**Hand-over note: bedside companion**

I spent a day with a small sleep-products brand that sells through a large bedding chain. The chain reopens prices every spring. They therefore want a middle-priced product, 20,000 a year, whose returns can be opened, mended and sold again.

The product is a desktop sleep companion robot: a small bedside character with a face on a screen. It serves as alarm clock, wake-up lamp and voice assistant, and watches the sleeper and the room without contact. It stays where it is put and has no camera.

What they need:

- It shares a crowded bedside table: at most 130 mm wide, 150 mm high and 100 mm deep, and under 300 g.
- The screen must not light up the room at night.
- A half-asleep hand must find one main control in the dark. Using it must not tip the robot or push it away. A slap of 100 N from above must do no harm.
- The lamp gives neutral and warm white and colours, and stays safe to touch all night.
- It answers a hand wave at up to 500 mm, and hears its owner while it is playing sound.
- It reports room temperature within 1 °C, and humidity.
- It runs on the customer's USB-C adapter at 5 V and 5 W, always plugged in. A plug rammed home with 60 N must not loosen anything. The clock must survive a day without power.
- It should survive a fall from a 600 mm table.
- No screw heads or glue lines may show. It should look at home among bedroom furniture, not like a gadget.

Our side: we mould and paint plastics, build and test circuit boards, and assemble. Regular suppliers cover sheet metal, die casting, machining, woodwork, rubber, textiles, foam cutting, extrusion, springs, printing and packaging.

**Design reasoning**

### What the bedside table asks

The limit of 300 g leaves no room for ballast. At 260 g the robot weighs 2.6 N, less than a finger's push, so it must stand by its stance. Apart from the fall, the worst loads are a 100 N slap from above and a 60 N push on the USB socket.

| Choice | Taken | Alternative | Why the alternative loses |
|---|---|---|---|
| Screen | e-paper, 0.03 W | backlit LCD | glows in a dark room |
| Main control | push from above | key on front or side | a 3.3 N push slides a 2.6 N robot unless friction exceeds 3.3 / 2.6 = 1.3 |
| Stance | foot in front, two legs behind | one leg behind | tips, see below |
| Face | 115 mm circle with two jaws | plain circle round the glass | 126 mm wide, which uses nearly all the width |
| Speaker's air | its own sealed box | the whole housing | the housing is vented and has hook windows, and the microphones share it |

### Standing still under a sleepy hand

A rubber tread 42 mm long lies under the chin, and two ball-ended legs touch the table 53 mm behind it, 70.6 mm apart. The body leans back 5 degrees, which turns the face up toward the sleeper. The button's centre then lies 32 mm behind the tread, where the support reaches 30 mm to each side. The button's radius is 18.4 mm, so a straight push anywhere on it stays inside.

With a single rear leg the support there would reach only 8 mm. A press at the button's edge acts 10 mm outside: 3.3 N × 10 mm = 33 N·mm. The weight, at the middle of the base, answers with 2.6 N × 10.5 mm = 27 N·mm, and the robot tips.

### Getting a rectangular glass into a round face

The 4.2 inch glass measures 91 × 77 mm, half a diagonal of 59.6 mm. With 1 mm of air and a 2.3 mm wall, a plain circle comes to 2 × 62.9 = 126 mm. I lower the glass 7.2 mm and let two jaws swell out round its lower corners. The width stays 115 mm, and the flat chin gives the foot its place.

Eight silicone channels grip the glass's edges, and its corners stand 1 mm free. The carrier behind it fills the shell's mouth to within 0.3 mm at its corners, so that a blow passes from the shell into the carrier and not through the glass.

### A lamp that is also the button

The lamp is a hat on top, and its opal dome is the key. The dome slides 1 mm in the hat's deck. A silicone pad returns it and presses a tactile switch. The finger needs about 3.3 N: 1.7 N for the pad's web and 1.6 N for the switch.

In a slap the skirt lands on the lamp board before the switch is overloaded. The board lies on the shell's roof. Even if that roof only rests on the side walls of the hat's channel, 53 mm apart, each half's 50 N acts about 15 mm from its wall. Beside the windows for hooks and lamp lead, 26 mm of roof remains under the dome, 2.2 mm thick: 50 × 15 / (26 × 2.2² / 6) = 36 MPa. Polycarbonate yields at about 60 MPa. If the dome tilts and lands at one point midway, the same sum gives 50 × 26.5 / 21 = 63 MPa, so the roof must grow to 2.8 mm, which brings this down to 39 MPa, and its windows' sharp corners need a radius.

A slap may also land on the hat's peak, which overhangs the neck and levers the rear hooks upward. Their ramps are therefore steep, 67 degrees against 35 in front.

The white LEDs' dropper resistors sit on the main board, so their heat stays out of the dome. Warm air leaves the housing through a comb of slots under the peak.

### Closing without visible screws

Six hooks hold the bezel in the rear shell. Each bends 0.7 mm at most over 13 mm: 1.5 × 1.3 × 0.7 / 13² = 0.8 % strain, which polycarbonate takes repeatedly. Four more hooks hold the hat. All six screws are inside: two for the legs, two for the speaker box and two for the port board.

### Keeping the senses apart

- **Sound.** A 40 mm speaker fires through the back from a welded box with 42 cm³ of air. Two screws hold the box to the back wall, a foam ring seals it to the grille, and four rubber pads keep it from rocking.
- **Voice.** Two microphones, 44 mm apart, have silicone boots and ducts that open under the hat's peak, away from the speaker.
- **Hand waves.** An infrared distance sensor looks through a dark window. A black gasket parts its emitter from its receiver, which would otherwise see light reflected by the pane.
- **Climate.** The sensor sits at the end of a board neck 3 mm wide and 12 mm long, in a well that opens only to the bedroom.

### Pieces, materials and processes

At 20,000 a year moulds pay for themselves, and parts of constant section or flat shape need none.

| Pieces | Material | Process | What it asks of the shape |
|---|---|---|---|
| Rear shell, bezel | white PC | injection moulded | 0.7° draft on the main walls, thin ribs, slides for hooks; gates hidden under the foot |
| Hat brim, dome | opal PC | injection moulded | thin stem under the crown |
| Sensor window, light pipe | infrared-passing and clear PC | injection moulded | gates off the optical faces |
| Carrier, vent strip, speaker box and lid | ABS | injection moulded | windows under hooks; ridge for the weld |
| 2 legs | maple | turned, mitred, varnished | one piece for both sides |
| Foot, 4 box pads | EPDM | pressed | foot drawn the way its tongues slide |
| Return pad, 2 microphone boots, sensor gasket, wire seal | silicone | pressed | partings kept off sealing faces |
| 8 glass cushions | silicone | cut from extruded channel | constant section |
| Display foams, speaker gasket, cap, mesh | foam, polyester | die-cut | flat |
| 4 boards | FR4 | etched, machine-placed | – |

Display, speaker, sensors, switches, connectors and screws are bought.

### Power and leads

With everything on, the robot draws about 1 A: logic 0.15, white LEDs 0.3, colour LEDs 0.18, amplifier 0.36. Fuse, copper and harnesses are sized for 1.5 A.

The USB plug's 60 N falls on two screws, one at each side of the socket. Each carries 30 N on about 2.8 mm of full thread: 30 / (π × 2.2 × 2.8) = 1.6 MPa of shear in the boss, which yields at about 60 / √3 = 35 MPa.

Four leads join the two halves. Each is held at the speaker's lid and has a loop of 75 to 85 mm, so that the face can stand open beside the shell while connected.

### Assembly and repair

1. Build the face: window, light pipe, display and sensor board go into the bezel, and the carrier clips over them. The main board clips on behind.
2. Screw the legs to the shell from inside; notches in the roof's front edge let the driver pass.
3. Fit port board, lamp board and speaker box, then slide in the foot.
4. Plug in the four leads and test the robot open. Snap the face in.
5. Lay in the vent strip, nest the dome, and snap the hat over both.

To open it, press the chin hooks through their windows, pry at the notch underneath and swing the chin forward. The hat comes off only after that, because its rear hooks are released from inside.

### Check against the brief

| Target | Verdict |
|---|---|
| 130 × 150 × 100 mm | met: 115 wide, 133 high, 86 deep as it stands |
| Under 300 g | met: 260 g |
| Dark screen | met: e-paper gives off no light |
| Pushed without tipping or sliding | met for a straight push on the dome; a slanting one is to be tested with the legs further back, as now (3.3 × 21 + 2.6 × 26.5) / 133 = 1.0 N backward tips it |
| Found in the dark | to be tried by hand; the dome is the highest point |
| 100 N slap | roof met for a level landing, not for a tilted one, by the working above; leg seats to be tested; on the peak the rear hooks should hold about 190 N, an estimate also to be tested |
| Two whites and colours | met: two white channels and twelve colour LEDs |
| Lamp safe to touch | to be tested; the lamp board is estimated at 46 °C on white light, 72 °C with everything on, so it dims from 60 °C |
| Hand wave at 500 mm, voice over sound | to be tested |
| Watches sleeper and room, no camera | no camera fitted; what the distance sensor and microphones catch from the bed is to be tested |
| 1 °C, humidity | to be tested; some heat still comes along the neck, and a second thermometer lets firmware subtract it |
| 5 V, 5 W | missed in bursts: radio sending adds 0.2 A, or 6 W with everything on; firmware must dim the lamp then; the 4.95 W without radio is an estimate, to be measured |
| 60 N on the plug | met at the screws; the back wall round them is to be tested |
| Clock for a day unplugged | to be tested; the backup capacitor is estimated to last two days |
| Fall from 600 mm | to be tested |
| No visible screws or glue, can be opened | met: screws and glue lie inside; mending and resale wait on the hat's hooks, below |
| At home among furniture | maple legs and a plain white body; for the buyer to judge |
| Middle price | not costed; parts and moulds must be priced before tooling |

These weak spots stay open:

- E-paper can't be read in the dark until the lamp is on; the buyer must say if a dim lamp will do.
- The glass's pocket leaves only about 1.3 mm of bezel at its upper corners; if the fall cracks it, the wall must grow outward.
- The hat's hooks are short, about 7 mm from deck to catch, so their snap needs an early test over many openings, and smaller barbs if it fails.
- A foot and two legs can rock on an uneven table, and each robot is checked for it; the tread must also be shorter, as rubber hardly yields under 2.6 N; at 15 mm a straight push anywhere on the button still stays inside.

design.py (build123d, millimetres) builds the pieces and their assembly, and ends with product, the parts list, where each made piece names the folder of its shop programs. Its other words: bodies: what moves as one, the first standing still; joins: how the copies of a body hold; joints: a tree, each at 0 in the pose drawn; holds_by: the pair that keeps a setting, or hand, or load; stops: copies that meet at the end of a range; followers: pushed along until they touch; cables: drawn only; order: each copy with the way it comes from, and how far; show: about six seconds of the product at work; bends: pressed aside as the other moves; carries: the load of its use; yearly: how many are made in a year; spec: the ratings, loads, sizes and flows of such a product. Part 1 of 2:

FILE: design.py
"""Bedside sleep companion: e-paper face, lamp hat with a push dome, speaker, two maple legs.

The housing is drawn with its face upright: y runs back along the barrel's axis from the seam, z up from that axis.
"""

from functools import cache
from itertools import accumulate
from math import acos, atan2, cos, degrees, radians, sin, sqrt, tan

from build123d import *


# Mouldings and snap hooks
WALL, INNER_WALL, RIB, THIN_RIB, DRAFT, RIB_DRAFT = 2.3, 2.0, 1.3, 1.2, 0.7, 0.5
SLOPE, RIB_SLOPE = tan(radians(DRAFT)), tan(radians(RIB_DRAFT))
HOOK_T, HOOK_ROOT_R, BARB, BARB_LAND, BARB_TIP = 1.2, 0.6, 0.7, 0.4, 2.4
PLAY, CATCH_PLAY, RUBBER_GRIP = 0.15, 0.2, 0.4
SCREW_D, SCREW_L, SCREW_HOLE, BOSS_D, BOSS_H, PILOT_D, PILOT_L = 2.2, 6.5, 2.5, 4.6, 4.7, 1.75, 5.4  # thread-forming screws in bosses of the back wall
LEAN, SOLE_Z = 5, -57  # it leans back on its foot and its two legs

# Bezel: outlines from the screen's edge over the crest to the seam.
# Each is y, radius, height of the top flat, depth of the chin, reach of the jaws, their radius, radius at the brow.
R = 57.5
SCREEN = (-2.9, 42, 29.2, 34.8, 42.1, 6, 6)
FACE_OUTSIDE = [(-2.7, 41.6, 28.8, 34.4, 41.7, 6, 6), (-10.4, 51.1, 49.3, 47.8, 51.2, 15, 16), (-11.1, 52.9, 51.3, 49.9, 53.6, 16, 17),
                (-10.6, 54.9, 53.3, 51.9, 57.3, 18.3, 17), (-8.8, 56.1, 54.5, 53.5, 61.7, 20, 17), (-4.7, 57, 55.4, 54.9, 65.7, 21.4, 17),
                (0, R, 56, 55.3, 67.4, 22, 17)]
FACE_INSIDE = [(-1.9, 45.4, 32.6, 38.2, 45.5, 9, 9), (-8, 51.5, 49.4, 47.9, 51.6, 15, 16), (-8.6, 52.6, 51, 49.3, 53.4, 16, 16),
               (-8.2, 53.3, 51.8, 50.4, 55.5, 16.7, 16), (-6.9, 53.9, 52.4, 51.4, 59.4, 17.6, 15), (-3.7, 54.6, 53.1, 52.4, 63.4, 18.9, 15),
               (0, 55.1, 53.6, 53, 65.1, 19.7, 15)]
FACE_STEP = 4
SEAT_Y, CHIN_Z = FACE_INSIDE[0][0], -FACE_OUTSIDE[-1][3]
NOTCH_X, NOTCH_Z, NOTCH_FLARE = 26.5, 45.6, 5
EYE_X, EYE_Z, EYE_W, EYE_H = -14, 37.6, 7, 10
LIP = [(55.2, 0), (56.3, 0), (56.1, 1.2), (55.25, 1.2)]
LIP_ARCS = [(-14, -6), (6, 30), (41, 52)]
REBATE = [(54, 0), (56.4, 0), (56.15, 1.35), (54, 1.35)]
REBATE_ARCS = [(LIP_ARCS[0][0] - 1, LIP_ARCS[-1][1] + 1)]
CATCH_Y, CATCH_W, CATCH_WINDOW, TOP_HOOK_X, CHIN_HOOK_ANGLE, SIDE_BEAD, TOP_POCKET = 13, 6, 3, 6, 16, 0.5, 6.2
TAB_ZS, TAB_W, TAB_T, TAB_END_Y, TAB_WINDOW = (15, -17), 10, 1.4, 6.5, 5.4
TOP_LEDGE_X, LOW_LEDGE_X, LEDGE_W, LEDGE_PIN_W, PIN_D = 38.5, 30, 5, 2.4, 2

# Rear shell: a cone with a flat back, and the jaws that carry on from the bezel
DEPTH, BACK_R, BACK_RISE, BACK_EDGE = 67, 42.2, 2.3, 6
BACK_Y = DEPTH - WALL
JAW = [(0, 57.2, 55.7, 55.3, 67.4, 22, 17), (9.5, 54.9, 53.4, 54.7, 65, 24, 17)]
JAW_EDGE, BELLY_Z = 3, -54.8
GRILLE_R, GRILLE_PITCH, GRILLE_SLOT, GRILLE_SLOTS = 17, 3.6, 1.6, 9
PRY_X, PRY_W, PRY_DEEP = -27, 6, 1
BRACE_X, BRACE_T, BRACE_LOW = 17.5, 1, 39.3

# Legs and foot; the left leg mirrors the right one
LEG_D, LEG_X, LEG_Y, LEG_RAKE, LEG_SPLAY = 18.7, 35.3, 52.3, 30, 15
LEG_Z = SOLE_Z + LEG_Y * tan(radians(LEAN)) + LEG_D / 2 / cos(radians(LEAN))
LEG_L, LEG_MITRE, LEG_CLOCK = 14.6, 31, 23  # from the ball's centre to the mitre, which is turned to face the barrel
LEG_SEAT_D, LEG_SEAT_FLOOR, LEG_PAD, LEG_PAD_RAMP = 18.9, 1.8, 22, 13  # the wood has room to swell
LEG_SCREW_D, LEG_SCREW_L, LEG_FLANGE_D, LEG_SCREW_AT, LEG_SCREW_HOLE, LEG_PILOT_D = 3, 20, 8, 19.2, 3.4, 2.1
DRIVER_X, DRIVER_W, DRIVER_DEEP = 12.3, 6.6, 4.5
FOOT_L, FOOT_FRONT_Y, FOOT_BACK_Y, FOOT_T, TREAD_L, TREAD_W = 44, -1.9, 4.4, 0.9, 42, 3
TONGUE_X, TONGUE_L, TONGUE_W, TONGUE_H, HEAD_LAP, HEAD_H = 11, 14, 3.3, 2.2, 1.1, 1.5

# Hat: stations from the front round to the back.
# Each is x, y of the neck, x, y of the brim, height of its edge, and how far the wall bellies out.
BRIM = [(0, -7.4, 0, -12.9, 68.4, 0.5), (10, -7.4, 11.5, -12.6, 67.2, 0.5), (18, -7.4, 21, -11.6, 64.4, 0.55), (23.5, -6.4, 27.4, -9, 61.8, 0.55),
        (24.5, -2, 28.5, -2, 60.1, 0.3), (24.4, 8, 27.9, 8, 58.8, 0.18), (24.6, 21, 27.5, 21, 57.7, 0.15), (21.8, 33.5, 24.3, 34.9, 56.8, 0.15),
        (12.7, 42.8, 14, 45, 56.2, 0.15), (0, 46.1, 0, 48.7, 56, 0.15)]
RIM_R, PEAK_Z, NECK_FRONT_Y, BRIM_POINTS = 1.6, 48.2, 0.4, 72
DECK_Z, HAT_WALL, NECK_WALL = 50.7, 1.8, 1.5
DOME_Y, DOME_R, DOME_TOP, SKIRT_DRAFT = 20.5, 18.4, 78, 1
DOME_WALL, DOME_HOLE_R, TRAVEL = 2.2, 18.75, 1
FLANGE_R, NEST_R, NEST_D, NEST_H, NEST_ANGLES = 19.6, 21.4, 2.4, 4.4, (90, 205, 335)
STEM_D, STEM_BORE, STEM_PLUG_L = 6.7, 4.7, 1.8
HAT_HOOK_X, HAT_HOOK_YS, HAT_HOOK_W, HAT_HOOK_GAP, HAT_RAMPS = 21.2, (7, 20.5), 4, 0.25, (1, 0.3)  # ramps keep the hat snug; the rear pair's are steep, and hold against a slap on the peak
STRIP_FRONT_Y, STRIP_BACK_Y, CHEEK_T, COMB_PITCH, COMB_SLOT, COMB_SLOTS = -2.5, 0.2, 1.1, 2, 1, 23
CHEEK = [(-9.8, NOTCH_Z), (-9.6, 46.8), (-8.2, 48.3), (-4.5, 49.5), (STRIP_BACK_Y, 50.4)]
KEY_W, KEY_T = 4.6, 1.5

# Display: 4.2 inch e-paper glass, 400 x 300 pixels, to the outline of GDEY042T81; its tail is 24 long and has its fingers on the viewing side
PANEL_W, PANEL_H, PANEL_T, PANEL_Z, TAIL_W, TAIL_T = 91, 77, 1.2, -7.2, 12.5, 0.3
CUSHION_T, CUSHION_L, CUSHION_LAP, CUSHION_LIP = 1, 10, 1, 0.5
FRONT_FOAM_T, REAR_FOAM_T, FOAM_LEFT, FRONT_FOAM_W, FOAM_SETBACK = 1, 3, 0.7, 3.1, 0.1
REAR_FOAM, REAR_FOAM_W, REAR_FOAM_Z, BACKING, BACKING_T = (88, 68, 20), 3.5, -4.4, (74, 54, 13), 2
PANEL_Y = SEAT_Y + FRONT_FOAM_T * FOAM_LEFT
TAB_X, LEDGE_V = PANEL_W / 2 + CUSHION_T, PANEL_H / 2 + CUSHION_T + RIB / 2

# Carrier and boards
CARRIER_Y = PANEL_Y + PANEL_T + REAR_FOAM_T * FOAM_LEFT
CARRIER_BACK_Y = CARRIER_Y + INNER_WALL
CARRIER_TOP, CARRIER_RIB_H, CARRIER_GAP_W, BULKHEAD_PLAY = 41.3, 3, 48, 0.3
MAIN_W, MAIN_H, MAIN_T, MAIN_CORNER, MAIN_Y, MAIN_Z, MAIN_HOOK_V = 70, 62, 1.6, 5, 10.6, -4, 16
MAIN_TAB_W, MAIN_TAB_L = 24, 8.5
POST_U, POST_V, POST_D, PIN_HOLE = 30, 26, 3.6, 2.2
MAIN_PINS = [(POST_U, POST_V), (-POST_U, -POST_V)]
SENSOR_W, SENSOR_H, SENSOR_T, SENSOR_Z, SENSOR_PINS, SENSOR_REST = 53, 11, 1, 35.9, [(-7.5, -1.7), (16.5, 2.8)], 3.6
LAMP_D, LAMP_FLATS, LAMP_T, LAMP_PINS = 40, 37.4, 1.2, [(9.2, 15.5), (-9.2, -15.5)]
PORT_US, PORT_H, PORT_T, PORT_CORNER, PORT_Z, PORT_PIN, PORT_SCREW_U = (-19, 10.7), 15, 1.6, 6, -28, (-16.6, 5.1), 7.7
PORT_Y = BACK_Y - BOSS_H - PORT_T
BOARD_CORNER = 1

# Sensors, switches and sockets, each at its place on its board
TOF, TOF_AT, TOF_LENS_D, TOF_LENS_PITCH = (2.5, 4.9, 1.56), (EYE_X, 2.4), 1.5, 3
MIC, MIC_X, MIC_V, MIC_INLET_V = (3.76, 4.72, 1.25), 22, 2.2, 1
DUCT_W, DUCT_D, DUCT_SEAT_Y, DUCT_FRONT_YS, DUCT_Z = 3.2, 2.4, -1.5, (-4.9, -6.7), SENSOR_Z + MIC_V + MIC_INLET_V
WINDOW_Y, WINDOW_T, WINDOW_SINK, WINDOW_PLAY, EAR_W, EAR_H, EAR_Z = -2, 1, 0.2, 0.1, 1.3, 4, 39.5
EYE_FRAME_W = 10.4  # behind the sensor's opening, its roof and the window's seat run from the microphone's duct to the upper hook's stalk
PIPE_NOSE, PIPE_W, PIPE_FOOT, PIPE_Z, PIPE_END_Y = (3.4, 1.2), 6.4, 1, 34.45, 0.1
SEAL_WALL, SEAL_SQUEEZE, BOOT_LIP = 0.7, 0.5, 0.5
SWITCH_W, SWITCH_H, KEY_H, KEY_D, KEY_TRAVEL = 5.1, 1.2, 1.5, 2, 0.25
PAD_H, PAD_PRELOAD, NUB_GAP = 5.8, 0.4, 0.25
NUB_Z = PAD_PRELOAD + KEY_H + NUB_GAP
PAD_OUTSIDE = [(6, 0), (6, 1.7), (5.4, 1.7), (3.4, 3.8), (3.4, PAD_H), (0, PAD_H)]
PAD_INSIDE = [(0, NUB_Z), (1, NUB_Z), (1.8, 3.6), (2.8, 3.6), (4.8, 1.5), (4.8, 0)]
USB_SHELL, USB_MOUTH, USB_H, USB_AT, USB_PLAY = (8.94, 3.26), (8.34, 2.56), 7, (0, -3), 0.25  # USB Type-C receptacle
RESET_AT, RESET_HOLE, RESET_GUIDE = (-14, -1.6), 1.5, 2.6
CLIMATE_AT, CLIMATE_HEAD, CLIMATE_NECK, CLIMATE_SLOT, CLIMATE_ROOT_U = (15.2, 4.5), (4.8, 6), 3, 1.5, 0.5
WELL_PLAY, VENT, VENT_PITCH, CAP_LAP, CAP_T = 0.6, (1.8, 6.8), 3.2, 0.4, 3
WELL = [size + 2 * (WELL_PLAY + THIN_RIB) for size in CLIMATE_HEAD]
SH_T, SH_H, SH_POCKET, PLUG_H, PLUG_GRIP = 2.9, 4.25, 3.3, 6.3, 0.04  # JST SH, 1.0 pitch, top entry
FPC, FPC_AT, FPC_POCKET = (19.4, 4.6, 2), (0, -36.2), 3  # 24 ways, 0.5 pitch, contacts on top
HARNESS = {  # what each core carries, from pin 1 on
    "port": ["+5V_IN", "+5V_IN", "GND", "GND", "USB_DM", "USB_DP", "GND", "SDA", "SCL", "EN"],
    "sensor": ["+3V3", "GND", "SDA", "SCL", "TOF_INT", "TOF_SHUT", "GND", "PDM_CLK", "GND", "PDM_DATA", "BLUE", "GREEN"],
    "lamp": ["+5V", "+5V", "GND", "GND", "LAMP_HEAT", "NEUTRAL", "WARM", "PIXELS", "KEY"],
    "speaker": ["SPK_P", "SPK_N"],
    "touch": ["GND", "TOUCH", "GND"]}
WAYS = {name: len(nets) for name, nets in HARNESS.items()}
MAIN_SOCKETS = {"port": (-24, -11), "sensor": (-6, 24.5), "lamp": (-24, 22), "speaker": (-27, 8), "touch": (-27, 14)}
FAR_SOCKETS = {"port": (-7.5, 4.4), "sensor": (6, -0.5), "lamp": (0, 8)}
SOCKET_ROOM, THERMISTOR_ROOM = 1.6, 1.5
FOIL_YS, FOIL_ARC, FOIL_T = (22, 42), (5, 35), 0.1

# Speaker and its sealed chamber, which holds 42 cm3 of air
SPEAKER_Z, SPEAKER_D, SPEAKER_H, CONE_D = 5, 40, 17, 36
BOX_R, LOBE_X, LOBE_R, BOX_Y, BOX_H, BOX_WALL, SPEAKER_SEAT, SPIGOT_H = 24.2, 16.5, 12, 61.2, 30, 2.3, 0.6, 1.5
RIDGE_W, RIDGE_H = 0.8, 0.35
WING_X, WING_H, BOX_EAR_D, PEG_X, PEG_V, PEG_D, PEG_H = 31, 28, 8, 27.5, 10.5, 2.6, 1.8
BUFFER_D, BUFFER_H, NOSE_D, NOSE_H, CUP_H = 6, 4, 1.2, 1.5, 2.8
GASKET_D, GASKET_BORE, GASKET_T, MESH_D, MESH_T = 48, 39, 5, 38.6, 0.3
EXIT_AT, EXIT_D, WIRE_D, WIRE_PITCH, TAG_Z = (0, -15), 6, 0.8, 2.4, 7
GROMMET_D, GROMMET_HEAD, GROMMET_BARB, WIRE_LEAD_IN, WIRE_GRIP_D = 6.7, 8, 7.4, 1.4, 0.6
KEEPER_BORE, KEEPERS = 4.2, {"lamp": (25, 2.2), "touch": (-15, 1), "port": (-25, 2.2)}  # each eye's angle on the lid's rim, and its mouth


def front(y):
    """The plane at y, seen from the front."""
    return Plane((0, y, 0), (1, 0, 0), (0, -1, 0))


def rear(y):
    """The plane at y, seen from behind."""
    return Plane((0, y, 0), (-1, 0, 0), (0, 1, 0))


def polar(r, angle):
    return Vector(r * cos(radians(angle)), r * sin(radians(angle)))


def radial(angle):
    """Outward from the barrel's axis, so many degrees above +x."""
    return Vector(cos(radians(angle)), 0, sin(radians(angle)))


def barrel_r(y, wall=0):
    return R - (R - BACK_R) * y / DEPTH - wall * sqrt(1 + ((R - BACK_R) / DEPTH) ** 2)


def barrel_z(y):
    return BACK_RISE * y / DEPTH


def bore(y, angle):
    """From the axis to the inside of the barrel."""
    return barrel_r(y, WALL) + barrel_z(y) * sin(radians(angle))


def ceiling(y):
    """The underside of the flat that the hat stands on."""
    return NOTCH_Z - INNER_WALL - y * SLOPE


UP = (Align.CENTER, Align.CENTER, Align.MIN)
DOWN = (Align.CENTER, Align.CENTER, Align.MAX)
SIDES = (1, -1)
FLIP = Rot(0, 180, 0)

# Where the parts sit in the housing
STAND = Rot(-LEAN, 0, 0) * Pos(0, 0, -SOLE_Z)
MAIN = rear(MAIN_Y).location * Pos(0, MAIN_Z)
SENSOR = front(CARRIER_Y).location * Pos(0, SENSOR_Z)
PORT = rear(PORT_Y).location * Pos(0, PORT_Z)
HAT = Pos(0, DOME_Y, 0)
LAMP = HAT * Pos(0, 0, NOTCH_Z)
BOX = front(BOX_Y).location * Pos(0, SPEAKER_Z)
BACK = front(BACK_Y).location * Pos(0, SPEAKER_Z)
LID = BOX * Pos(0, 0, BOX_H + RIDGE_H)
SPEAKER = BOX * Pos(0, 0, INNER_WALL - SPEAKER_SEAT)
LAMP_TOP = NOTCH_Z + LAMP_T
LEG_AXIS = Vector(sin(radians(LEG_SPLAY)) * cos(radians(LEG_RAKE)), sin(radians(LEG_RAKE)), -cos(radians(LEG_SPLAY)) * cos(radians(LEG_RAKE)))
LEGS = [Plane((s * LEG_X, LEG_Y, LEG_Z), radial(90 - s * (90 - LEG_SPLAY)), (-s * LEG_AXIS.X, -LEG_AXIS.Y, -LEG_AXIS.Z)).location for s in SIDES]
MITRE = Pos(0, 0, LEG_L) * Rot(0, -LEG_MITRE, 0)
LEG_ENDS = [place * Rot(0, 0, -s * LEG_CLOCK) for s, place in zip(SIDES, LEGS)]
LEDGES = [(s * x, t) for x, t in ((TOP_LEDGE_X, 1), (LOW_LEDGE_X, -1)) for s in SIDES]
CUSHIONS = [Pos(0, PANEL_Y + PANEL_T / 2) * edge.location for edge in (*[Plane((s * PANEL_W / 2, 0, z), (s, 0, 0), (0, 0, 1)) for s in SIDES for z in TAB_ZS],
                                                                       *[Plane((x, 0, PANEL_Z + t * PANEL_H / 2), (0, 0, t), (1, 0, 0)) for x, t in LEDGES])]
PORT_SCREWS = [(USB_AT[0] + s * PORT_SCREW_U, USB_AT[1]) for s in SIDES]
BOSSES = [*[BACK * Pos(s * WING_X, 0, BOSS_H) for s in SIDES], *[PORT * Pos(*at, PORT_T) * FLIP for at in PORT_SCREWS]]
BOSS_SINK = BOSS_H - (BACK_Y - BOX_Y)  # of a boss into the speaker box's ear
SCREWS = [place * Pos(0, 0, grip) for place, grip in zip(BOSSES, (INNER_WALL, INNER_WALL, PORT_T, PORT_T))]
LOBE = Vector(LOBE_X, BOX_R - LOBE_R)
KEEPER_AT = {name: polar(BOX_R + KEEPER_BORE / 2, angle) if name == "port" else LOBE + polar(LOBE_R + KEEPER_BORE / 2, angle) for name, (angle, _) in KEEPERS.items()}
MICS = [SENSOR * Pos(s * MIC_X, MIC_V, SENSOR_T) for s in SIDES]
PEGS = [(s * PEG_X, t * PEG_V) for s in SIDES for t in SIDES]
SWITCHES = [LAMP * Pos(0, 0, LAMP_T), PORT * Pos(*RESET_AT, PORT_T) * Rot(0, 0, 90)]
SOCKETS = {name: [MAIN * Pos(*at, MAIN_T)] for name, at in MAIN_SOCKETS.items()}
for name, board in (("port", PORT), ("sensor", SENSOR), ("lamp", LAMP)):
    SOCKETS[name].append(board * Pos(FAR_SOCKETS[name]) * FLIP)

# Hooks: place (z along the arm, x the way the barb points), length to the catch, width, and on the hat the ramp
BEZEL_HOOKS = {
    "top": [(Plane((s * TOP_HOOK_X, 0, ceiling(CATCH_Y) - PLAY), (0, 0, 1), (0, 1, 0)).location, CATCH_Y, CATCH_W) for s in SIDES],
    "chin": [(Plane(radial(a) * (bore(CATCH_Y, a) - 1.5 * PLAY), radial(a), (0, 1, 0)).location, CATCH_Y, CATCH_W) for a in (CHIN_HOOK_ANGLE - 90, -CHIN_HOOK_ANGLE - 90)],
    "side": [(Plane(radial(a) * (bore(CATCH_Y, a) - BARB - PLAY), radial(a), (0, 1, 0)).location, CATCH_Y, CATCH_W) for a in (0, 180)]}
HAT_HOOKS = [(Plane((s * HAT_HOOK_X, y, NOTCH_Z), (s, 0, 0), (0, 0, -1)).location, NOTCH_Z - ceiling(y + HAT_HOOK_W / 2) - ramp * HAT_HOOK_GAP / BARB, HAT_HOOK_W, ramp)
             for s in SIDES for y, ramp in zip(HAT_HOOK_YS, HAT_RAMPS)]
CARRIER_HOOKS = [(Plane((s * (MAIN_W / 2 + PLAY), CARRIER_BACK_Y, MAIN_Z + t * MAIN_HOOK_V), (-s, 0, 0), (0, 1, 0)).location,
                  MAIN_Y + MAIN_T + CATCH_PLAY - CARRIER_BACK_Y, CATCH_W) for s in SIDES for t in SIDES]


def stack(*levels):
    """A ruled solid through rectangles, each (z, from x, to x, width)."""
    with BuildPart() as solid:
        for z, x0, x1, width in levels:
            with BuildSketch(Plane.XY.offset(z)):
                with Locations(((x0 + x1) / 2, 0)):
                    Rectangle(x1 - x0, width)
        loft(ruled=True)
    return solid.part


def rib(length, thick, height, slope=SLOPE):
    """A drafted rib that hangs under z = 0, where it has these sizes."""
    grow = height * slope
    return stack((-height, -length / 2 - grow, length / 2 + grow, thick + 2 * grow), (0, -length / 2, length / 2, thick))


def peg(d, height):
    """A drafted peg that hangs under z = 0, where it has this diameter."""
    with BuildPart() as solid:
        Cone(d / 2 + height * SLOPE, d / 2, height, align=DOWN)
    return solid.part


def hook(length, width, ramp=0):
    """A snap arm that tapers from its root, and its barb with a lead-in of 27 degrees. ramp: the length of a slope behind the barb; over a long one a pull lets it go."""
    lean = length * SLOPE
    with BuildPart() as solid:
        add(stack((0, -HOOK_T - 2 * lean, -lean, width + 2 * lean), (length, -HOOK_T, 0, width)))
        add(stack((length, -HOOK_T, 0 if ramp else BARB, width), *[(length + ramp + z, -HOOK_T, x, width) for z, x in ((0, BARB), (BARB_LAND, BARB), (BARB_TIP, -0.3)) if ramp + z]))
    return solid.part


def hook_root(length, width):
    """The round behind a hook that stands on a wall."""
    with BuildPart() as root:
        with BuildSketch(Plane.XZ):
            with Locations((-HOOK_T - 2 * length * SLOPE + 0.05 - HOOK_ROOT_R, 0)):
                Rectangle(2 * HOOK_ROOT_R, HOOK_ROOT_R, align=Align.MIN)
                Circle(HOOK_ROOT_R, align=(Align.CENTER, Align.MIN), mode=Mode.SUBTRACT)
        extrude(amount=width / 2, both=True)
    return root.part


def hook_stalk(length, width, height):
    """What carries a hook whose barb a slide forms: it fills the barb's shadow."""
    lean = length * SLOPE
    return Pos((BARB - HOOK_T) / 2 - lean) * rib(HOOK_T + BARB + 2 * lean, width + 2 * lean, height)


def toothed_hook(length, width):
    """A snap arm whose barb is two teeth, one at each edge."""
    lean = length * RIB_SLOPE
    with BuildPart() as solid:
        add(stack((0, -HOOK_T - lean, 0, width + 2 * lean), (length, -HOOK_T, 0, width), (length + BARB_TIP, -HOOK_T, -0.3, width)))
        with GridLocations(0, width - RIB, 1, 2):
            add(stack(*[(length + z, -HOOK_T, x, RIB) for z, x in ((0, BARB), (BARB_LAND, BARB), (BARB_TIP, -0.3))]))
    return solid.part


def channel_stalk(length, width, height):
    """What carries a toothed hook: a thin web, with a flange in each tooth's shadow, so that nothing thick stands behind the face."""
    lean = length * RIB_SLOPE
    with BuildPart() as solid:
        with Locations((-(HOOK_T + lean) / 2, 0)):
            add(rib(HOOK_T + lean, width + 2 * lean, height, RIB_SLOPE))
        with Locations(*[((BARB - HOOK_T - lean) / 2, s * (width + lean - RIB) / 2) for s in SIDES]):
            add(rib(HOOK_T + lean + BARB, RIB + lean, height, RIB_SLOPE))
    return solid.part


def hook_window(length, width):
    """The window under a barb, through which the other half of the mould forms it."""
    lean = (length + 2 * WALL) * SLOPE
    return stack((-2 * WALL, -lean, BARB + 0.4 + 4 * lean, width + 0.4 + 6 * lean), (length, 0, BARB + 0.4, width + 0.4))


def face_arcs(radius, top, chin, jaw, jaw_r, brow_r):
    """The right half of a circle with a flat above and below and a jaw: brow, side and jaw, each (centre, radius, from, to)."""
    brow = Vector(sqrt((radius - brow_r) ** 2 - (top - brow_r) ** 2), top - brow_r)
    corner = Vector(sqrt((jaw - jaw_r) ** 2 - (chin - jaw_r) ** 2), jaw_r - chin)
    upper = degrees(atan2(brow.Y, brow.X))
    lower = degrees(atan2(corner.Y, corner.X) + acos((radius - jaw_r) / (jaw - jaw_r)))
    return (brow, brow_r, 90, upper), (Vector(), radius, upper, lower), (corner, jaw_r, lower, -90)


def face_outline(y, *sizes):
    """That outline at y, in arcs and lines."""
    arcs = [[centre + polar(r, a) for a in (start, (start + end) / 2, end)] for centre, r, start, end in face_arcs(*sizes)]
    arcs += [[Vector(-p.X, p.Y) for p in arc[::-1]] for arc in arcs[::-1]]
    edges = []
    for last, arc in zip(arcs[-1:] + arcs, arcs):
        if (last[2] - arc[0]).length > 1e-6:
            edges.append(Edge.make_line(last[2], arc[0]))
        edges.append(Edge.make_three_point_arc(*arc))
    return front(y) * Wire(edges)


def even_ring(points):
    """One closed curve that takes as long from each point to the next, so that a loft through several doesn't twist."""
    return Wire([Edge.make_spline(points, periodic=True, parameters=list(range(len(points) + 1)))])


def face_ring(y, *sizes):
    """That outline at y as one curve with its points at even angles."""
    tangents = [(a, centre.dot(polar(1, a)) + r) for centre, r, start, end in face_arcs(*sizes) for a in (start + (end - start) * k / 60 for k in range(61))]
    half = [polar(min(far / cos(radians(a - angle)) for a, far in tangents if abs(a - angle) < 80), angle) for angle in range(90, -91, -FACE_STEP)]
    return front(y) * even_ring(half + [Vector(-p.X, p.Y) for p in half[-2:0:-1]])


def inset(sizes, by):
    return (sizes[0], *(size - by for size in sizes[1:]))


def screen_outline(grow):
    """The screen's opening, so much larger, drawn flat."""
    return Face(front(0).location.inverse() * face_outline(0, *inset(SCREEN, -grow)[1:]))


def sewn(*bands):
    """One solid from lofts that follow each other, closed flat at both ends."""
    faces = [face for band in bands for face in Shell.make_loft(band).faces()]
    return Solid(Shell([Face(bands[0][0]), *faces, Face(bands[-1][-1])])).fix()


def notch(y0, y1, wall=0, draft=0):
    """The hat's channel; with draft it opens toward y0, or if negative toward y1."""
    with BuildPart() as solid:
        for y in (y0, y1):
            grow = wall - y * draft
            x, z = NOTCH_X + grow, NOTCH_Z - grow
            with BuildSketch(front(y)):
                Polygon((-x, z), (x, z), (x + 30 * tan(radians(NOTCH_FLARE)), z + 30), (-x - 30 * tan(radians(NOTCH_FLARE)), z + 30), align=None)
        loft(ruled=True)
    return solid.part


@cache
def bezel_body(share):
    """The bezel's skin (share 0), the room inside it (1), or what lies between."""
    rings = [face_ring(*(a + (b - a) * share for a, b in zip(outside, inside))) for outside, inside in zip(FACE_OUTSIDE, FACE_INSIDE)]
    with BuildPart() as body:
        add(sewn(rings[:2], rings[1:4], rings[3:]))
        add(notch(-15, 1, share * INNER_WALL, SLOPE), mode=Mode.SUBTRACT)
    return body.part


def turned_about_barrel(profile, arcs):
    """A section (radius, y) swept along arcs of the seam, on both sides."""
    with BuildPart() as solid:
        for start, end in arcs:
            with BuildSketch(Plane.XY.rotated((0, -end, 0))):
                Polygon(*profile, align=None)
            revolve(axis=Axis.Y, revolution_arc=end - start)
        mirror(about=Plane.YZ)
    return solid.part


def tab_windows(side, reach=TAB_T + 0.6):
    """Where the carrier's barbs catch; the display's foams press them on the rear edge."""
    with BuildPart() as windows:
        with Locations(*[(side * (TAB_X - 0.1 + reach / 2), CARRIER_Y - CATCH_PLAY, z) for z in TAB_ZS]):
            Box(reach, INNER_WALL + CATCH_PLAY, TAB_WINDOW, align=(Align.CENTER, Align.MIN, Align.CENTER))
    return windows.part


def top_pockets(height=WALL + 1):
    """They core out the channel's floor over the upper hooks' stalks."""
    with BuildPart() as pockets:
        with Locations(*[place.position for place, _, _ in BEZEL_HOOKS["top"]]):
            Box(CATCH_W - 2 * RIB, TOP_POCKET, height, align=(Align.CENTER, Align.MAX, Align.MIN))
    return pockets.part


def make_bezel():
    deep = 12
    with BuildPart() as fittings:
        for place, length, width in sum(BEZEL_HOOKS.values(), []):
            add(place * channel_stalk(length, width, deep))
        with Locations(*[rear(TAB_END_Y).location * Pos(s * (TAB_X + 0.1 + TAB_T / 2), z) for s in SIDES for z in TAB_ZS]):
            add(rib(TAB_T - 0.2, TAB_W, TAB_END_Y + deep))
        with Locations(*[rear(CARRIER_Y - CATCH_PLAY).location * Pos(x, PANEL_Z + t * LEDGE_V) for x, t in LEDGES]):
            add(rib(LEDGE_W, RIB, deep, RIB_SLOPE))
        with Locations(*[SENSOR * Pos(*at, SENSOR_T + CATCH_PLAY) * FLIP for at in SENSOR_PINS]):
            add([peg(PIN_D, deep), rib(THIN_RIB, SENSOR_REST, deep)])
            Cone(PIN_D / 2, PIN_D / 2 - 0.1, SENSOR_T, align=UP)
        with Locations(*[rear(DUCT_SEAT_Y).location * Pos(s * MIC_X, DUCT_Z - DUCT_D / 2 - 0.1 - RIB + deep / 2) for s in SIDES]):  # walls of the microphones' ducts
            add(rib(DUCT_W + 2 * RIB, deep, deep))
        with Locations(front(WINDOW_Y - WINDOW_T).location * Pos(EYE_X, EAR_Z - EAR_H / 2)):  # seat of the window's ears, up into the roof
            Box(EYE_FRAME_W, EAR_H + 1, 5, align=(Align.CENTER, Align.MIN, Align.MIN))
        with Locations(rear(WINDOW_Y).location * Pos(-EYE_X, EYE_Z + EYE_H / 2 + 0.3)):  # roof of the sensor's opening
            add(rib(EYE_FRAME_W, 2.4, deep))
        with BuildPart(mode=Mode.INTERSECT):
            add(bezel_body(0.5))
            with Locations(rear(0)):
                Box(2 * R, 2 * R, deep, align=UP)
    with BuildPart() as bezel:
        add(bezel_body(0))
        add(bezel_body(1), mode=Mode.SUBTRACT)
        extrude(front(SEAT_Y + 1) * screen_outline(0), 4, dir=(0, -1, 0), mode=Mode.SUBTRACT)
        with BuildSketch(rear(SEAT_Y + FOAM_SETBACK)):  # the glass's corners stand free by as much as its cushions are thick
            with Locations((0, PANEL_Z)):
                RectangleRounded(PANEL_W + 2 * CUSHION_T, PANEL_H + 2 * CUSHION_T, CUSHION_T + 0.5)
        extrude(amount=3, mode=Mode.SUBTRACT)
        add(fittings.part)
        add(turned_about_barrel(LIP, LIP_ARCS))
        for place, length, width in sum(BEZEL_HOOKS.values(), []):
            add(place * toothed_hook(length, width))
        add(top_pockets(), mode=Mode.SUBTRACT)
        with Locations(*[rear(CARRIER_Y - CATCH_PLAY).location * Pos(s * TOP_LEDGE_X, PANEL_Z + LEDGE_V) for s in SIDES]):  # the upper ledges locate the carrier
            add(stack(*[(z, -LEDGE_PIN_W / 2 + less, LEDGE_PIN_W / 2 - less, RIB - 2 * less) for z, less in ((0, 0), (INNER_WALL, 0.03), (INNER_WALL + 0.8, 0.3))]))
        for s in SIDES:
            add(tab_windows(s), mode=Mode.SUBTRACT)
        add(eye_opening(), mode=Mode.SUBTRACT)
        add(microphone_ducts(), mode=Mode.SUBTRACT)
        with Locations(*[front(DUCT_SEAT_Y).location * Pos(s * MIC_X, DUCT_Z) for s in SIDES]):
            Cylinder(DUCT_D / 2, RIB + 0.2, align=UP, mode=Mode.SUBTRACT)
        with Locations((0, 0, ceiling(0) - 1)):  # slot for the vent strip's key
            Box(KEY_W + 2 * PLAY, KEY_T + 2 * PLAY, INNER_WALL + 2, align=(Align.CENTER, Align.MAX, Align.MIN), mode=Mode.SUBTRACT)
    return bezel.part


def microphone_ducts(top=NOTCH_Z + 1):
    """From in front of each microphone up along the forehead, to the air under the hat's peak."""
    low = DUCT_Z - DUCT_D / 2 - 0.1
    levels = [(low, DUCT_FRONT_YS[0]), (ceiling(0), DUCT_FRONT_YS[1]), (top, DUCT_FRONT_YS[1] - (top - ceiling(0)) * SLOPE)]
    with BuildPart() as ducts:
        with Locations(*[Pos(s * MIC_X) * Rot(0, 0, 90) for s in SIDES]):
            add(stack(*[(z, y, DUCT_SEAT_Y - RIB + (z - low) * SLOPE, DUCT_W + 2 * (z - low) * SLOPE) for z, y in levels]))
    return ducts.part


def eye_opening():
    """The sensor's opening, wider toward the front."""
    with BuildPart() as opening:
        with BuildSketch(rear(-10)):
            with Locations((-EYE_X, EYE_Z)):
                RectangleRounded(EYE_W + 0.2, EYE_H + 0.2, 0.7)
        extrude(amount=10 + WINDOW_Y + 0.5, taper=DRAFT)
    return opening.part


@cache
def barrel_body(wall):
    """The rear shell's skin, or what lies so far inside it."""
    with BuildPart() as jaws:
        loft([Face(face_outline(*inset(JAW[0], wall))), Face(face_outline(JAW[1][0] - wall, *inset(JAW[1], wall)[1:]))], ruled=True)
        fillet(jaws.faces().sort_by(Axis.Y)[-1].edges(), JAW_EDGE - wall)
    with BuildPart() as body:
        for y in (0, DEPTH - wall):
            with BuildSketch(front(y)):
                with Locations(Location((0, barrel_z(y)), 90)):
                    Circle(barrel_r(y, wall))
        loft()
        fillet(body.faces().sort_by(Axis.Y)[-1].edges(), BACK_EDGE - wall)
        split(bisect_by=Plane((0, 0, BELLY_Z + wall), z_dir=(0, -3 * SLOPE, 1)))
        add(jaws.part)
        add(notch(-1, DEPTH + 1, wall * INNER_WALL / WALL, -SLOPE * wall / WALL), mode=Mode.SUBTRACT)
    return body.part


def leg_pad():
    """Inside the barrel over the right leg: the seat's floor, and two ribs that bear the screw's flange."""
    seat, half = Plane(LEG_ENDS[0] * MITRE), LEG_PAD / 2
    rearward = Vector(0, 1, 0) - seat.z_dir * seat.z_dir.Y
    corner = LEGS[0] * Pos(0, LEG_FLANGE_D / 2, LEG_SCREW_AT) * Rot(90 - LEG_RAKE, 0, 0)
    with BuildPart() as pad:
        with Locations(*[corner * Pos(s * (LEG_SCREW_HOLE + RIB) / 2, -half / 2, LEG_FLANGE_D * cos(radians(LEG_RAKE))) for s in SIDES]):
            add(rib(RIB, half, LEG_PAD + LEG_FLANGE_D + 1, RIB_SLOPE))
        split(bisect_by=Plane(LEGS[0]).offset(LEG_SCREW_AT), keep=Keep.BOTTOM)
        with BuildSketch(Plane(seat.origin, rearward, rearward.cross(seat.z_dir))):
            Polygon((-half - RIB, -WALL), (LEG_PAD, -WALL), (LEG_PAD, LEG_SEAT_FLOOR - half * tan(radians(LEG_PAD_RAMP))), (half, LEG_SEAT_FLOOR),
                    (-half - RIB, LEG_SEAT_FLOOR), align=None)
        extrude(amount=half + 1, both=True)
    return pad.part


def mitre_outline(d):
    """What a round of this diameter leaves on the plane of the right leg's mitre."""
    with BuildSketch(Plane(LEG_ENDS[0] * MITRE)) as outline:
        Ellipse(d / 2 / cos(radians(LEG_MITRE)), d / 2)
    return outline.sketch


def leg_screw_hole():
    """Through the floor of the right seat: upright as the lower slide draws, and oblong for the slanted screw."""
    seat = Plane(LEG_ENDS[0] * MITRE)
    middle = (LEGS[0] * Pos(0, 0, LEG_L + LEG_SEAT_FLOOR / 2 / cos(radians(LEG_MITRE)))).position
    with BuildPart() as hole:
        with BuildSketch(Plane(middle, (LEG_AXIS.X, LEG_AXIS.Y, 0), (0, 0, 1))):
            SlotOverall(LEG_SCREW_HOLE + 2.4, LEG_SCREW_HOLE)
        extrude(amount=2 * WALL + 1, both=True)
        split(bisect_by=seat.offset(LEG_SEAT_FLOOR), keep=Keep.BOTTOM)
    return hole.part


def leg_seats():
    """A shallow seat for each leg's mitre, which it locates and keeps from turning.
    The mould's slides don't run aslant, so that under the leg the seat's wall is upright and stands up to 1 off the wood."""
    with BuildPart() as seats:
        for direction in (LEG_AXIS, (0, 0, -1)):
            extrude(mitre_outline(LEG_SEAT_D), WALL + 1, dir=direction)
        add(leg_screw_hole())
        mirror(about=Plane.YZ)
    return seats.part


def roof_openings():
    """Windows in the shell's top for the bezel's and the hat's hooks and for the lamp's plug and thermistor,
    and notches that let a driver reach the legs' screws and the housing's warm air reach the vent strip."""
    with BuildPart() as openings:
        with Locations(*[(s * TOP_HOOK_X, CATCH_Y - CATCH_PLAY + CATCH_WINDOW / 2, NOTCH_Z) for s in SIDES]):
            Box(CATCH_W + 0.6, CATCH_WINDOW, WALL + 1, align=DOWN)
        with Locations(*[(s * (HAT_HOOK_X + HAT_HOOK_GAP - HOOK_T), y, NOTCH_Z) for s in SIDES for y in HAT_HOOK_YS]):
            Box(2 * HOOK_T, HAT_HOOK_W + 2 * HAT_HOOK_GAP, WALL + 1, align=DOWN)
        with Locations(LAMP * Pos(FAR_SOCKETS["lamp"]) * Pos(0, THERMISTOR_ROOM / 2)):
            Box(WAYS["lamp"] + 2 + 2 * SOCKET_ROOM, SH_T + 2 * SOCKET_ROOM + THERMISTOR_ROOM, WALL + 1, align=DOWN)
        with Locations(*[(s * DRIVER_X, DRIVER_DEEP / 2, NOTCH_Z) for s in SIDES]):
            Box(DRIVER_W, DRIVER_DEEP, WALL + 1, align=DOWN)
    return openings.part


def floor_openings():
    """Windows underneath, through which the chin hooks catch and are released."""
    with BuildPart() as openings:
        with Locations(*[(place.position.X * 1.01, CATCH_Y - CATCH_PLAY + CATCH_WINDOW / 2, SOLE_Z) for place, _, _ in BEZEL_HOOKS["chin"]]):
            Box(CATCH_W + 1.2, CATCH_WINDOW, 11.5, align=UP)
    return openings.part


def seam_notches():
    """In the seam's face underneath: two for the foot's tongues, which the bezel shuts, and one to pry at."""
    with BuildPart() as notches:
        with Locations(*[front(TONGUE_W).location * Pos(s * TONGUE_X, CHIN_Z + WALL / 2) for s in SIDES]):
            add(stack(*[(z, -TONGUE_L / 2 - z * SLOPE, TONGUE_L / 2 + z * SLOPE, 2 * WALL) for z in (0, TONGUE_W + 1)]))
        with Locations((PRY_X, 0, CHIN_Z)):
            Box(PRY_W, 2 * PRY_DEEP, 2 * PRY_DEEP)
    return notches.part


def reset_hole():
    """It reaches in from the back."""
    return front(BACK_Y - RESET_GUIDE).location * Pos(-RESET_AT[0], PORT_Z + RESET_AT[1]) * peg(RESET_HOLE, RESET_GUIDE + WALL + 1)


def climate_well():
    """A room of its own for the climate sensor, open to the bedroom only; the port board's neck enters by a notch."""
    deep = BOSS_H + PORT_T
    with BuildPart() as well:
        with BuildSketch():
            RectangleRounded(*WELL, THIN_RIB + WELL_PLAY)
        extrude(amount=deep, taper=-RIB_DRAFT)
        with BuildSketch():
            RectangleRounded(*(size - 2 * THIN_RIB for size in WELL), WELL_PLAY)
        extrude(amount=deep, taper=RIB_DRAFT, mode=Mode.SUBTRACT)
        with Locations((-WELL[0] / 2, (CLIMATE_HEAD[1] - CLIMATE_NECK) / 2)):
            Box(WELL[0], CLIMATE_NECK + 2 * PLAY, PORT_T, align=UP, mode=Mode.SUBTRACT)
    return PORT * Pos(CLIMATE_AT) * well.part


def make_rear_shell():
    with BuildPart() as fittings:
        add(leg_pad())
        with Locations(front(CARRIER_BACK_Y).location * Pos(BRACE_X, BRACE_LOW + 5)):  # a brace under the roof backs the carrier against the sensors' seals
            add(rib(BRACE_T, 10, DEPTH, RIB_SLOPE))
        mirror(about=Plane.YZ)
        add(barrel_body(WALL / 2), mode=Mode.INTERSECT)
    with BuildPart() as shell:
        add(barrel_body(0))
        add(barrel_body(WALL), mode=Mode.SUBTRACT)
        add(turned_about_barrel(REBATE, REBATE_ARCS), mode=Mode.SUBTRACT)
        add(fittings.part)
        # beads for the bezel's side hooks, which let go over a ramp of 45 degrees
        crest, ramp_y = bore(CATCH_Y, 0) - SIDE_BEAD, CATCH_Y - SIDE_BEAD + PLAY
        with BuildSketch(Plane.XY):
            Polygon((crest, ramp_y), (crest, ramp_y - BARB_LAND), (bore(CATCH_Y - 3, 0) + 0.3, CATCH_Y - 3), (crest + 1, ramp_y + 1), align=None)
            mirror(about=Plane.YZ)
        extrude(amount=CATCH_W / 2, both=True)
        # seats of the speaker box
        with BuildSketch(Plane(BACK)):
            with Locations(*PEGS):
                Circle(BUFFER_D / 2 + RIB)
                Circle(BUFFER_D / 2, mode=Mode.SUBTRACT)
        extrude(amount=CUP_H)
        # bosses of the speaker box and the port board, that board's pin, the climate sensor's well and the reset pin's guide
        with Locations(*BOSSES):
            add(peg(BOSS_D, BOSS_H + 1))
            Cylinder(PILOT_D / 2, PILOT_L, align=DOWN, mode=Mode.SUBTRACT)
            Cone(PILOT_D / 2, SCREW_D / 2 + 0.1, 0.3, align=DOWN, mode=Mode.SUBTRACT)
        with Locations(PORT * Pos(*PORT_PIN, PORT_T) * FLIP):
            add([peg(PIN_D, BOSS_H + 1), rib(POST_D, THIN_RIB, BOSS_H + 1)])
            Cone(PIN_D / 2, PIN_D / 2 - 0.1, PORT_T + 0.6, align=UP)
        add(climate_well())
        with Locations(front(BACK_Y - RESET_GUIDE).location * Pos(-RESET_AT[0], PORT_Z + RESET_AT[1])):
            add(peg(RESET_HOLE + 2 * RIB, RESET_GUIDE + 1))
        # pins that locate the lamp board, and three that nest the dome until the hat comes over it
        with Locations(*[LAMP * Pos(at) for at in LAMP_PINS]):
            Cone(PIN_D / 2, PIN_D / 2 - 0.1, LAMP_T - CATCH_PLAY, align=UP)
        with Locations(*[LAMP * Pos(polar(NEST_R, angle)) for angle in NEST_ANGLES]):
            Cone(NEST_D / 2, NEST_D / 2 - 0.1, NEST_H - 1, align=UP)
            with Locations((0, 0, NEST_H - 1)):
                Cone(NEST_D / 2 - 0.1, NEST_D / 4, 1, align=UP)
        # speaker grille, socket opening and vents of the climate sensor
        with BuildSketch(rear(BACK_Y - 0.5)):
            for k in range(GRILLE_SLOTS):
                u = (k - GRILLE_SLOTS // 2) * GRILLE_PITCH
                with Locations((u, SPEAKER_Z)):
                    SlotOverall(2 * sqrt(GRILLE_R ** 2 - u ** 2), GRILLE_SLOT, rotation=90)
            with Locations((USB_AT[0], PORT_Z + USB_AT[1])):
                SlotOverall(USB_SHELL[0] + 2 * USB_PLAY, USB_SHELL[1] + 2 * USB_PLAY)
            with Locations((CLIMATE_AT[0], PORT_Z + CLIMATE_AT[1])):
                with GridLocations(VENT_PITCH, 0, 2, 1):
                    SlotOverall(VENT[1], VENT[0], rotation=90)
        extrude(amount=WALL + 1, mode=Mode.SUBTRACT)
        for openings in (roof_openings(), floor_openings(), seam_notches(), reset_hole(), leg_seats()):
            add(openings, mode=Mode.SUBTRACT)
    return shell.part


def make_leg():
    """A dowel with a ball end."""
    r, end, floor = LEG_D / 2, LEG_L + LEG_D / 2, LEG_SCREW_AT - LEG_SCREW_L - 1
    with BuildPart() as leg:
        with BuildSketch(Plane.XZ):
            with BuildLine():
                CenterArc((0, 0), r, -90, 90)
                Polyline((r, 0), (r, end), (0, end), (0, -r))
            make_face()
        revolve(axis=Axis.Z)
        split(bisect_by=Plane(MITRE), keep=Keep.BOTTOM)
        with Locations((0, 0, floor)):
            Cylinder(LEG_PILOT_D / 2, end, align=UP, mode=Mode.SUBTRACT)
    return leg.part


def make_foot():
    """A pad under the chin, its tread cut to the lean."""
    pad_y = (FOOT_FRONT_Y + FOOT_BACK_Y) / 2
    with BuildPart() as foot:
        with BuildSketch(Plane.XY.offset(CHIN_Z)):
            with Locations((0, pad_y)):
                RectangleRounded(FOOT_L, FOOT_BACK_Y - FOOT_FRONT_Y, 0.6)
        extrude(amount=-FOOT_T)
        with BuildSketch(Plane.XY.offset(CHIN_Z - FOOT_T)):
            with Locations((0, FOOT_FRONT_Y + 0.7 + TREAD_W / 2)):
                RectangleRounded(TREAD_L, TREAD_W, 0.6)
        extrude(amount=-2)
        split(bisect_by=Plane(STAND.inverse()))
        with Locations(*[(s * TONGUE_X, 0, CHIN_Z) for s in SIDES]):  # two tongues slide into the shell's notches; their heads lie on the wall inside
            Box(TONGUE_L + RUBBER_GRIP, TONGUE_W, TONGUE_H, align=(Align.CENTER, Align.MIN, Align.MIN))
            with Locations((0, 0, TONGUE_H)):
                Box(TONGUE_L + 2 * HEAD_LAP, TONGUE_W + HEAD_LAP, HEAD_H, align=(Align.CENTER, Align.MIN, Align.MIN))
        chamfer(foot.edges().filter_by(Axis.X).group_by(Axis.Y)[-1].filter_by_position(Axis.Z, CHIN_Z + 1, CHIN_Z + TONGUE_H + 0.1), 0.6)
    return foot.part


def brim_ring(flare, rise=1, inside=0, lift=0, z=None):
    """A line round the hat. flare: 0 at the neck, 1 at the brim, or a function of the belly; rise: 1 where the brim is widest."""
    rows = [(-x, y, -wide_x, *rest) for x, y, wide_x, *rest in BRIM[:0:-1]] + BRIM[:-1]
    wide = [Vector(x, y) for _, _, x, y, _, _ in rows]
    steps = [b - a for a, b in zip(wide, wide[1:] + wide[:1])]
    points = []
    for k, (x, y, _, _, top, belly) in enumerate(rows):
        along = (steps[k].normalized() + steps[k - 1].normalized()).normalized()
        share = flare(belly) if callable(flare) else flare
        height = z or PEAK_Z + rise * (top - RIM_R - PEAK_Z) + lift
        points.append(Vector(x, y) * (1 - share) + wide[k] * share + Vector(-along.Y * inside, along.X * inside, height))
    return even_ring(Edge.make_spline(points, periodic=True, parameters=[0, *accumulate(step.length for step in steps)]).positions([k / BRIM_POINTS for k in range(BRIM_POINTS)]))


def make_hat_brim():
    rim = [brim_ring(1, 1, RIM_R - polar(RIM_R, a).X, polar(RIM_R, a).Y) for a in range(0, 181, 30)]
    wall = [brim_ring(lambda belly: 0.06 - 0.9 * belly, z=NOTCH_Z), brim_ring(0, 0), brim_ring(lambda belly: belly, 0.3),
            brim_ring(lambda belly: 0.6 + 0.48 * belly, 0.65), rim[0]]
    dish = [rim[-1], brim_ring(lambda belly: 1.05 - 1.1 * belly, inside=2 * RIM_R - 0.1, z=DECK_Z + HAT_WALL)]
    with BuildPart() as brim:
        add(sewn(wall, rim, dish))
        loft([Face(brim_ring(0, inside=NECK_WALL - 0.1, z=NOTCH_Z - 1)), Face(brim_ring(0, inside=NECK_WALL, z=DECK_Z))], mode=Mode.SUBTRACT)
        with Locations((0, NECK_FRONT_Y, PEAK_Z)):  # the peak stands free over the vent strip
            Box(R, 20, 5, align=(Align.CENTER, Align.MAX, Align.MAX), mode=Mode.SUBTRACT)
        with Locations(HAT * Pos(0, 0, DECK_Z)):
            Cylinder(DOME_HOLE_R, HAT_WALL + 0.5, align=UP, mode=Mode.SUBTRACT)
            Cone(DOME_HOLE_R + 0.3, DOME_HOLE_R, 0.3, align=UP, mode=Mode.SUBTRACT)
        for place, length, width, ramp in HAT_HOOKS:
            add(place * hook_stalk(length, width, DECK_Z - NOTCH_Z))
            add(place * hook(length, width, ramp))
    return brim.part

def dome_body(wall):
    """A half ball on a drafted skirt, so far inside the dome's skin."""
    r, centre, low = DOME_R - wall, DOME_TOP - DOME_R, LAMP_TOP + TRAVEL
    with BuildPart() as body:
        with BuildSketch(Plane.XZ):
            with BuildLine():
                arc = CenterArc((0, centre), r, SKIRT_DRAFT, 90 - SKIRT_DRAFT)
                Polyline(arc @ 1, (0, low), ((arc @ 0).X + ((arc @ 0).Y - low) * tan(radians(SKIRT_DRAFT)), low), arc @ 0)
            make_face()
        revolve(axis=Axis.Z)
    return body.part


def make_dome():
    """Round all through, it may stand turned any way."""
    shoulder, root, low = LAMP_TOP + PAD_H - PAD_PRELOAD, DOME_TOP - DOME_WALL + 0.4, LAMP_TOP + TRAVEL
    grow = (root - shoulder) * RIB_SLOPE
    with BuildPart() as dome:
        add(dome_body(0))
        with Locations((0, 0, DECK_Z)):  # a flange under the hat's deck
            add(peg(2 * FLANGE_R, DECK_Z - low))
        add(dome_body(DOME_WALL), mode=Mode.SUBTRACT)
        with BuildSketch(Plane.XZ):  # the stem is a thin tube, which leaves no sink on the crown
            Polygon((STEM_BORE / 2, shoulder), (STEM_D / 2, shoulder), (STEM_D / 2 + grow, root), (STEM_BORE / 2 - grow, root), align=None)
        revolve(axis=Axis.Z)
    return dome.part


def make_vent_strip():
    """The dark strip under the peak: a comb through which the housing breathes, and a cheek at each end."""
    flare = tan(radians(NOTCH_FLARE))
    outer, top = NOTCH_X - CATCH_PLAY, 7
    with BuildPart() as strip:
        with BuildSketch(front(STRIP_BACK_Y)):
            Polygon((outer - CHEEK_T, NOTCH_Z), (outer, NOTCH_Z), (outer + top * flare, NOTCH_Z + top), (outer - CHEEK_T + top * flare, NOTCH_Z + top), align=None)
            mirror(about=Plane.YZ)
        extrude(amount=12)
        with BuildSketch(Plane.YZ):
            with BuildLine():
                Spline(*CHEEK)
                Polyline(CHEEK[-1], (STRIP_BACK_Y, NOTCH_Z), CHEEK[0])
            make_face()
        extrude(amount=R, both=True, mode=Mode.INTERSECT)
        with Locations((0, STRIP_FRONT_Y, NOTCH_Z)):
            Box(2 * outer - CHEEK_T, STRIP_BACK_Y - STRIP_FRONT_Y, PEAK_Z - NOTCH_Z - CATCH_PLAY, align=(Align.CENTER, Align.MIN, Align.MIN))
            with GridLocations(COMB_PITCH, 0, COMB_SLOTS, 1):
                Box(COMB_SLOT, 10, COMB_SLOT, align=UP, mode=Mode.SUBTRACT)
        with Locations((0, -PLAY, NOTCH_Z + COMB_SLOT)):  # key
            Box(KEY_W, KEY_T, COMB_SLOT + INNER_WALL - 0.2, align=(Align.CENTER, Align.MAX, Align.MAX))
    return strip.part


def make_sensor_window():
    """A pane of infrared-passing plastic with a cheek on each side of the opening in the forehead; it is drawn from its back, toward the front."""
    (y0, _, z0, *_), (y1, _, z1, *_) = FACE_OUTSIDE[:2]
    with BuildPart() as window:
        with BuildSketch():
            RectangleRounded(EYE_W - 2 * WINDOW_PLAY, EYE_H - 2 * WINDOW_PLAY, 0.6)
        extrude(amount=7, taper=DRAFT)
        with BuildSketch(Plane.XY.offset(7)):
            Rectangle(EYE_W - 2 * WINDOW_T - 0.4, EYE_H + 1)
        extrude(amount=WINDOW_T - 7, taper=DRAFT, mode=Mode.SUBTRACT)
        split(bisect_by=Plane((0, z0 - EYE_Z, WINDOW_Y - y0 - WINDOW_SINK), z_dir=(0, y1 - y0, z1 - z0)), keep=Keep.BOTTOM)
        with Locations((0, EAR_Z - EYE_Z)):  # ears, which the sensor's gasket presses on the bezel
            Box(EYE_W + 2 * EAR_W, EAR_H, WINDOW_T, align=UP)
        with Locations((0, PIPE_Z - EYE_Z)):
            Box(*(size + 2 * WINDOW_PLAY for size in PIPE_NOSE), WINDOW_T + 0.2, align=UP, mode=Mode.SUBTRACT)
    return window.part


def make_light_pipe():
    """It brings the pairing light to the foot of the sensor's opening, and room light back to the light sensor. Two feet toward the board keep its nose in the window."""
    (nose_w, nose_t), end, sole = PIPE_NOSE, WINDOW_Y - PIPE_END_Y, WINDOW_Y - CARRIER_Y + SENSOR_T + CATCH_PLAY
    with BuildPart() as pipe:
        with BuildSketch(Plane.XZ):
            Polygon((0, WINDOW_T + 0.3), (nose_w / 2 - 0.3, WINDOW_T + 0.3), (nose_w / 2, WINDOW_T), (nose_w / 2, 0), (nose_w / 2 + 0.8, 0),
                    (PIPE_W / 2 + PIPE_FOOT, -1.4), (PIPE_W / 2 + PIPE_FOOT, sole), (PIPE_W / 2, sole), (PIPE_W / 2, end), (0, end), align=None)
            mirror(about=Plane.YZ)
        extrude(amount=nose_t / 2, both=True)
    return pipe.part


def make_carrier():
    """At its four corners it nearly fills the shell's mouth, and takes a fall's blow past the glass."""
    edge_x, low = TAB_X - PLAY, PANEL_Z - LEDGE_V - RIB / 2
    share = CARRIER_BACK_Y / (JAW[1][0] - WALL)
    _, _, top, chin, jaw, jaw_r, brow_r = inset([a + (b - a) * share for a, b in zip(*JAW)], WALL + BULKHEAD_PLAY)
    mouth = face_outline(0, barrel_r(CARRIER_BACK_Y, WALL + BULKHEAD_PLAY), top, chin, jaw, jaw_r, brow_r)
    with BuildPart() as carrier:
        with BuildSketch(rear(CARRIER_Y)) as plate:
            with Locations((0, low)):
                Rectangle(2 * edge_x, CARRIER_TOP - low, align=(Align.CENTER, Align.MIN))
            add(Face(front(0).location.inverse() * mouth), mode=Mode.INTERSECT)
            fillet(plate.vertices(), 3)
            with Locations((0, low)):  # room for the display's tail and the chin hooks
                RectangleRounded(CARRIER_GAP_W, 2 * (RIB + CUSHION_T), 1, mode=Mode.SUBTRACT)
            with Locations(*[(s * TOP_LEDGE_X, PANEL_Z + LEDGE_V) for s in SIDES]):
                Rectangle(LEDGE_PIN_W + 2 * PLAY, RIB + 0.2, mode=Mode.SUBTRACT)
            with Locations((-FAR_SOCKETS["sensor"][0], SENSOR_Z + FAR_SOCKETS["sensor"][1])):
                RectangleRounded(WAYS["sensor"] + 2 + 2 * SOCKET_ROOM, SH_T + 2 * SOCKET_ROOM, 1, mode=Mode.SUBTRACT)
        extrude(amount=INNER_WALL)
        # barbs for the bezel's tabs
        with BuildSketch(*[Plane.XY.offset(z) for z in TAB_ZS]):
            Polygon((edge_x, CARRIER_Y), (edge_x + BARB + PLAY, CARRIER_BACK_Y - BARB_LAND), (edge_x + BARB + PLAY, CARRIER_BACK_Y), (edge_x, CARRIER_BACK_Y), align=None)
            mirror(about=Plane.YZ)
        extrude(amount=TAB_WINDOW / 2 - PLAY, both=True)
        # ribs, posts, pins and hooks of the main board
        with Locations(MAIN * Pos(0, 0, CARRIER_BACK_Y + CARRIER_RIB_H - MAIN_Y)):
            with GridLocations(0, 2 * POST_V, 1, 2):
                add(rib(2 * POST_U, RIB, CARRIER_RIB_H))
            with GridLocations(POST_U, 0, 3, 1):
                add(rib(RIB, 2 * POST_V, CARRIER_RIB_H))
        with Locations(MAIN):
            with GridLocations(POST_U, 2 * POST_V, 3, 2):
                add(peg(POST_D, MAIN_Y - CARRIER_BACK_Y))
            with Locations(*MAIN_PINS):
                Cone(PIN_D / 2, PIN_D / 2 - 0.1, MAIN_T + 0.8, align=UP)
        for place, length, width in CARRIER_HOOKS:
            add([place * hook(length, width), place * hook_root(length, width)])
            add(place * hook_window(length, width), mode=Mode.SUBTRACT)
    return carrier.part


def box_section(inside, z=0):
    """The chamber's outline, so far inside its skin: round below, where the port board stands, with two lobes above."""
    tangent = degrees(atan2(LOBE.Y, LOBE.X) - acos(LOBE.Y / LOBE.length))
    with BuildSketch(Plane.XY.offset(z)) as section:
        with BuildLine():
            low, high = CenterArc((0, 0), BOX_R - inside, -180 - tangent, 180 + 2 * tangent), CenterArc(LOBE, LOBE_R - inside, tangent, 90 - tangent)
            mirror([high, Line(low @ 1, high @ 0)], about=Plane.YZ)
            Line(high @ 1, (-LOBE_X, BOX_R - inside))
        make_face()
    return section.sketch


def boss_seats():
    """Each ear of the speaker box drops over a boss of the shell."""
    with BuildPart() as seats:
        with GridLocations(2 * WING_X, 0, 2, 1):
            Cone(BOSS_D / 2 + 0.4, BOSS_D / 2 + PLAY, BOSS_SINK, align=UP)
    return seats.part


def make_speaker_box():
    with BuildPart() as box:
        extrude(box_section(0), BOX_H, dir=(0, 0, 1), taper=DRAFT)
        with BuildSketch():
            RectangleRounded(2 * WING_X, WING_H, 3)
        extrude(amount=INNER_WALL)
        with Locations(*[(s * WING_X, 0, BOSS_SINK + INNER_WALL) for s in SIDES]):
            add(peg(BOX_EAR_D, BOSS_SINK + INNER_WALL))
            Hole(SCREW_HOLE / 2)
        add(boss_seats(), mode=Mode.SUBTRACT)
        extrude(box_section(BOX_WALL - BOX_H * SLOPE, BOX_H), BOX_H - INNER_WALL, dir=(0, 0, -1), taper=DRAFT, mode=Mode.SUBTRACT)
        with Locations((0, 0, INNER_WALL)):
            Cylinder(SPEAKER_D / 2 + PLAY, SPEAKER_SEAT, align=DOWN, mode=Mode.SUBTRACT)
        Cylinder(CONE_D / 2, INNER_WALL, align=UP, mode=Mode.SUBTRACT)
        with Locations(*PEGS):
            Cylinder(PEG_D / 2, PEG_H, align=DOWN)
        chamfer(box.edges().group_by(Axis.Z)[0], 0.3)
    return box.part
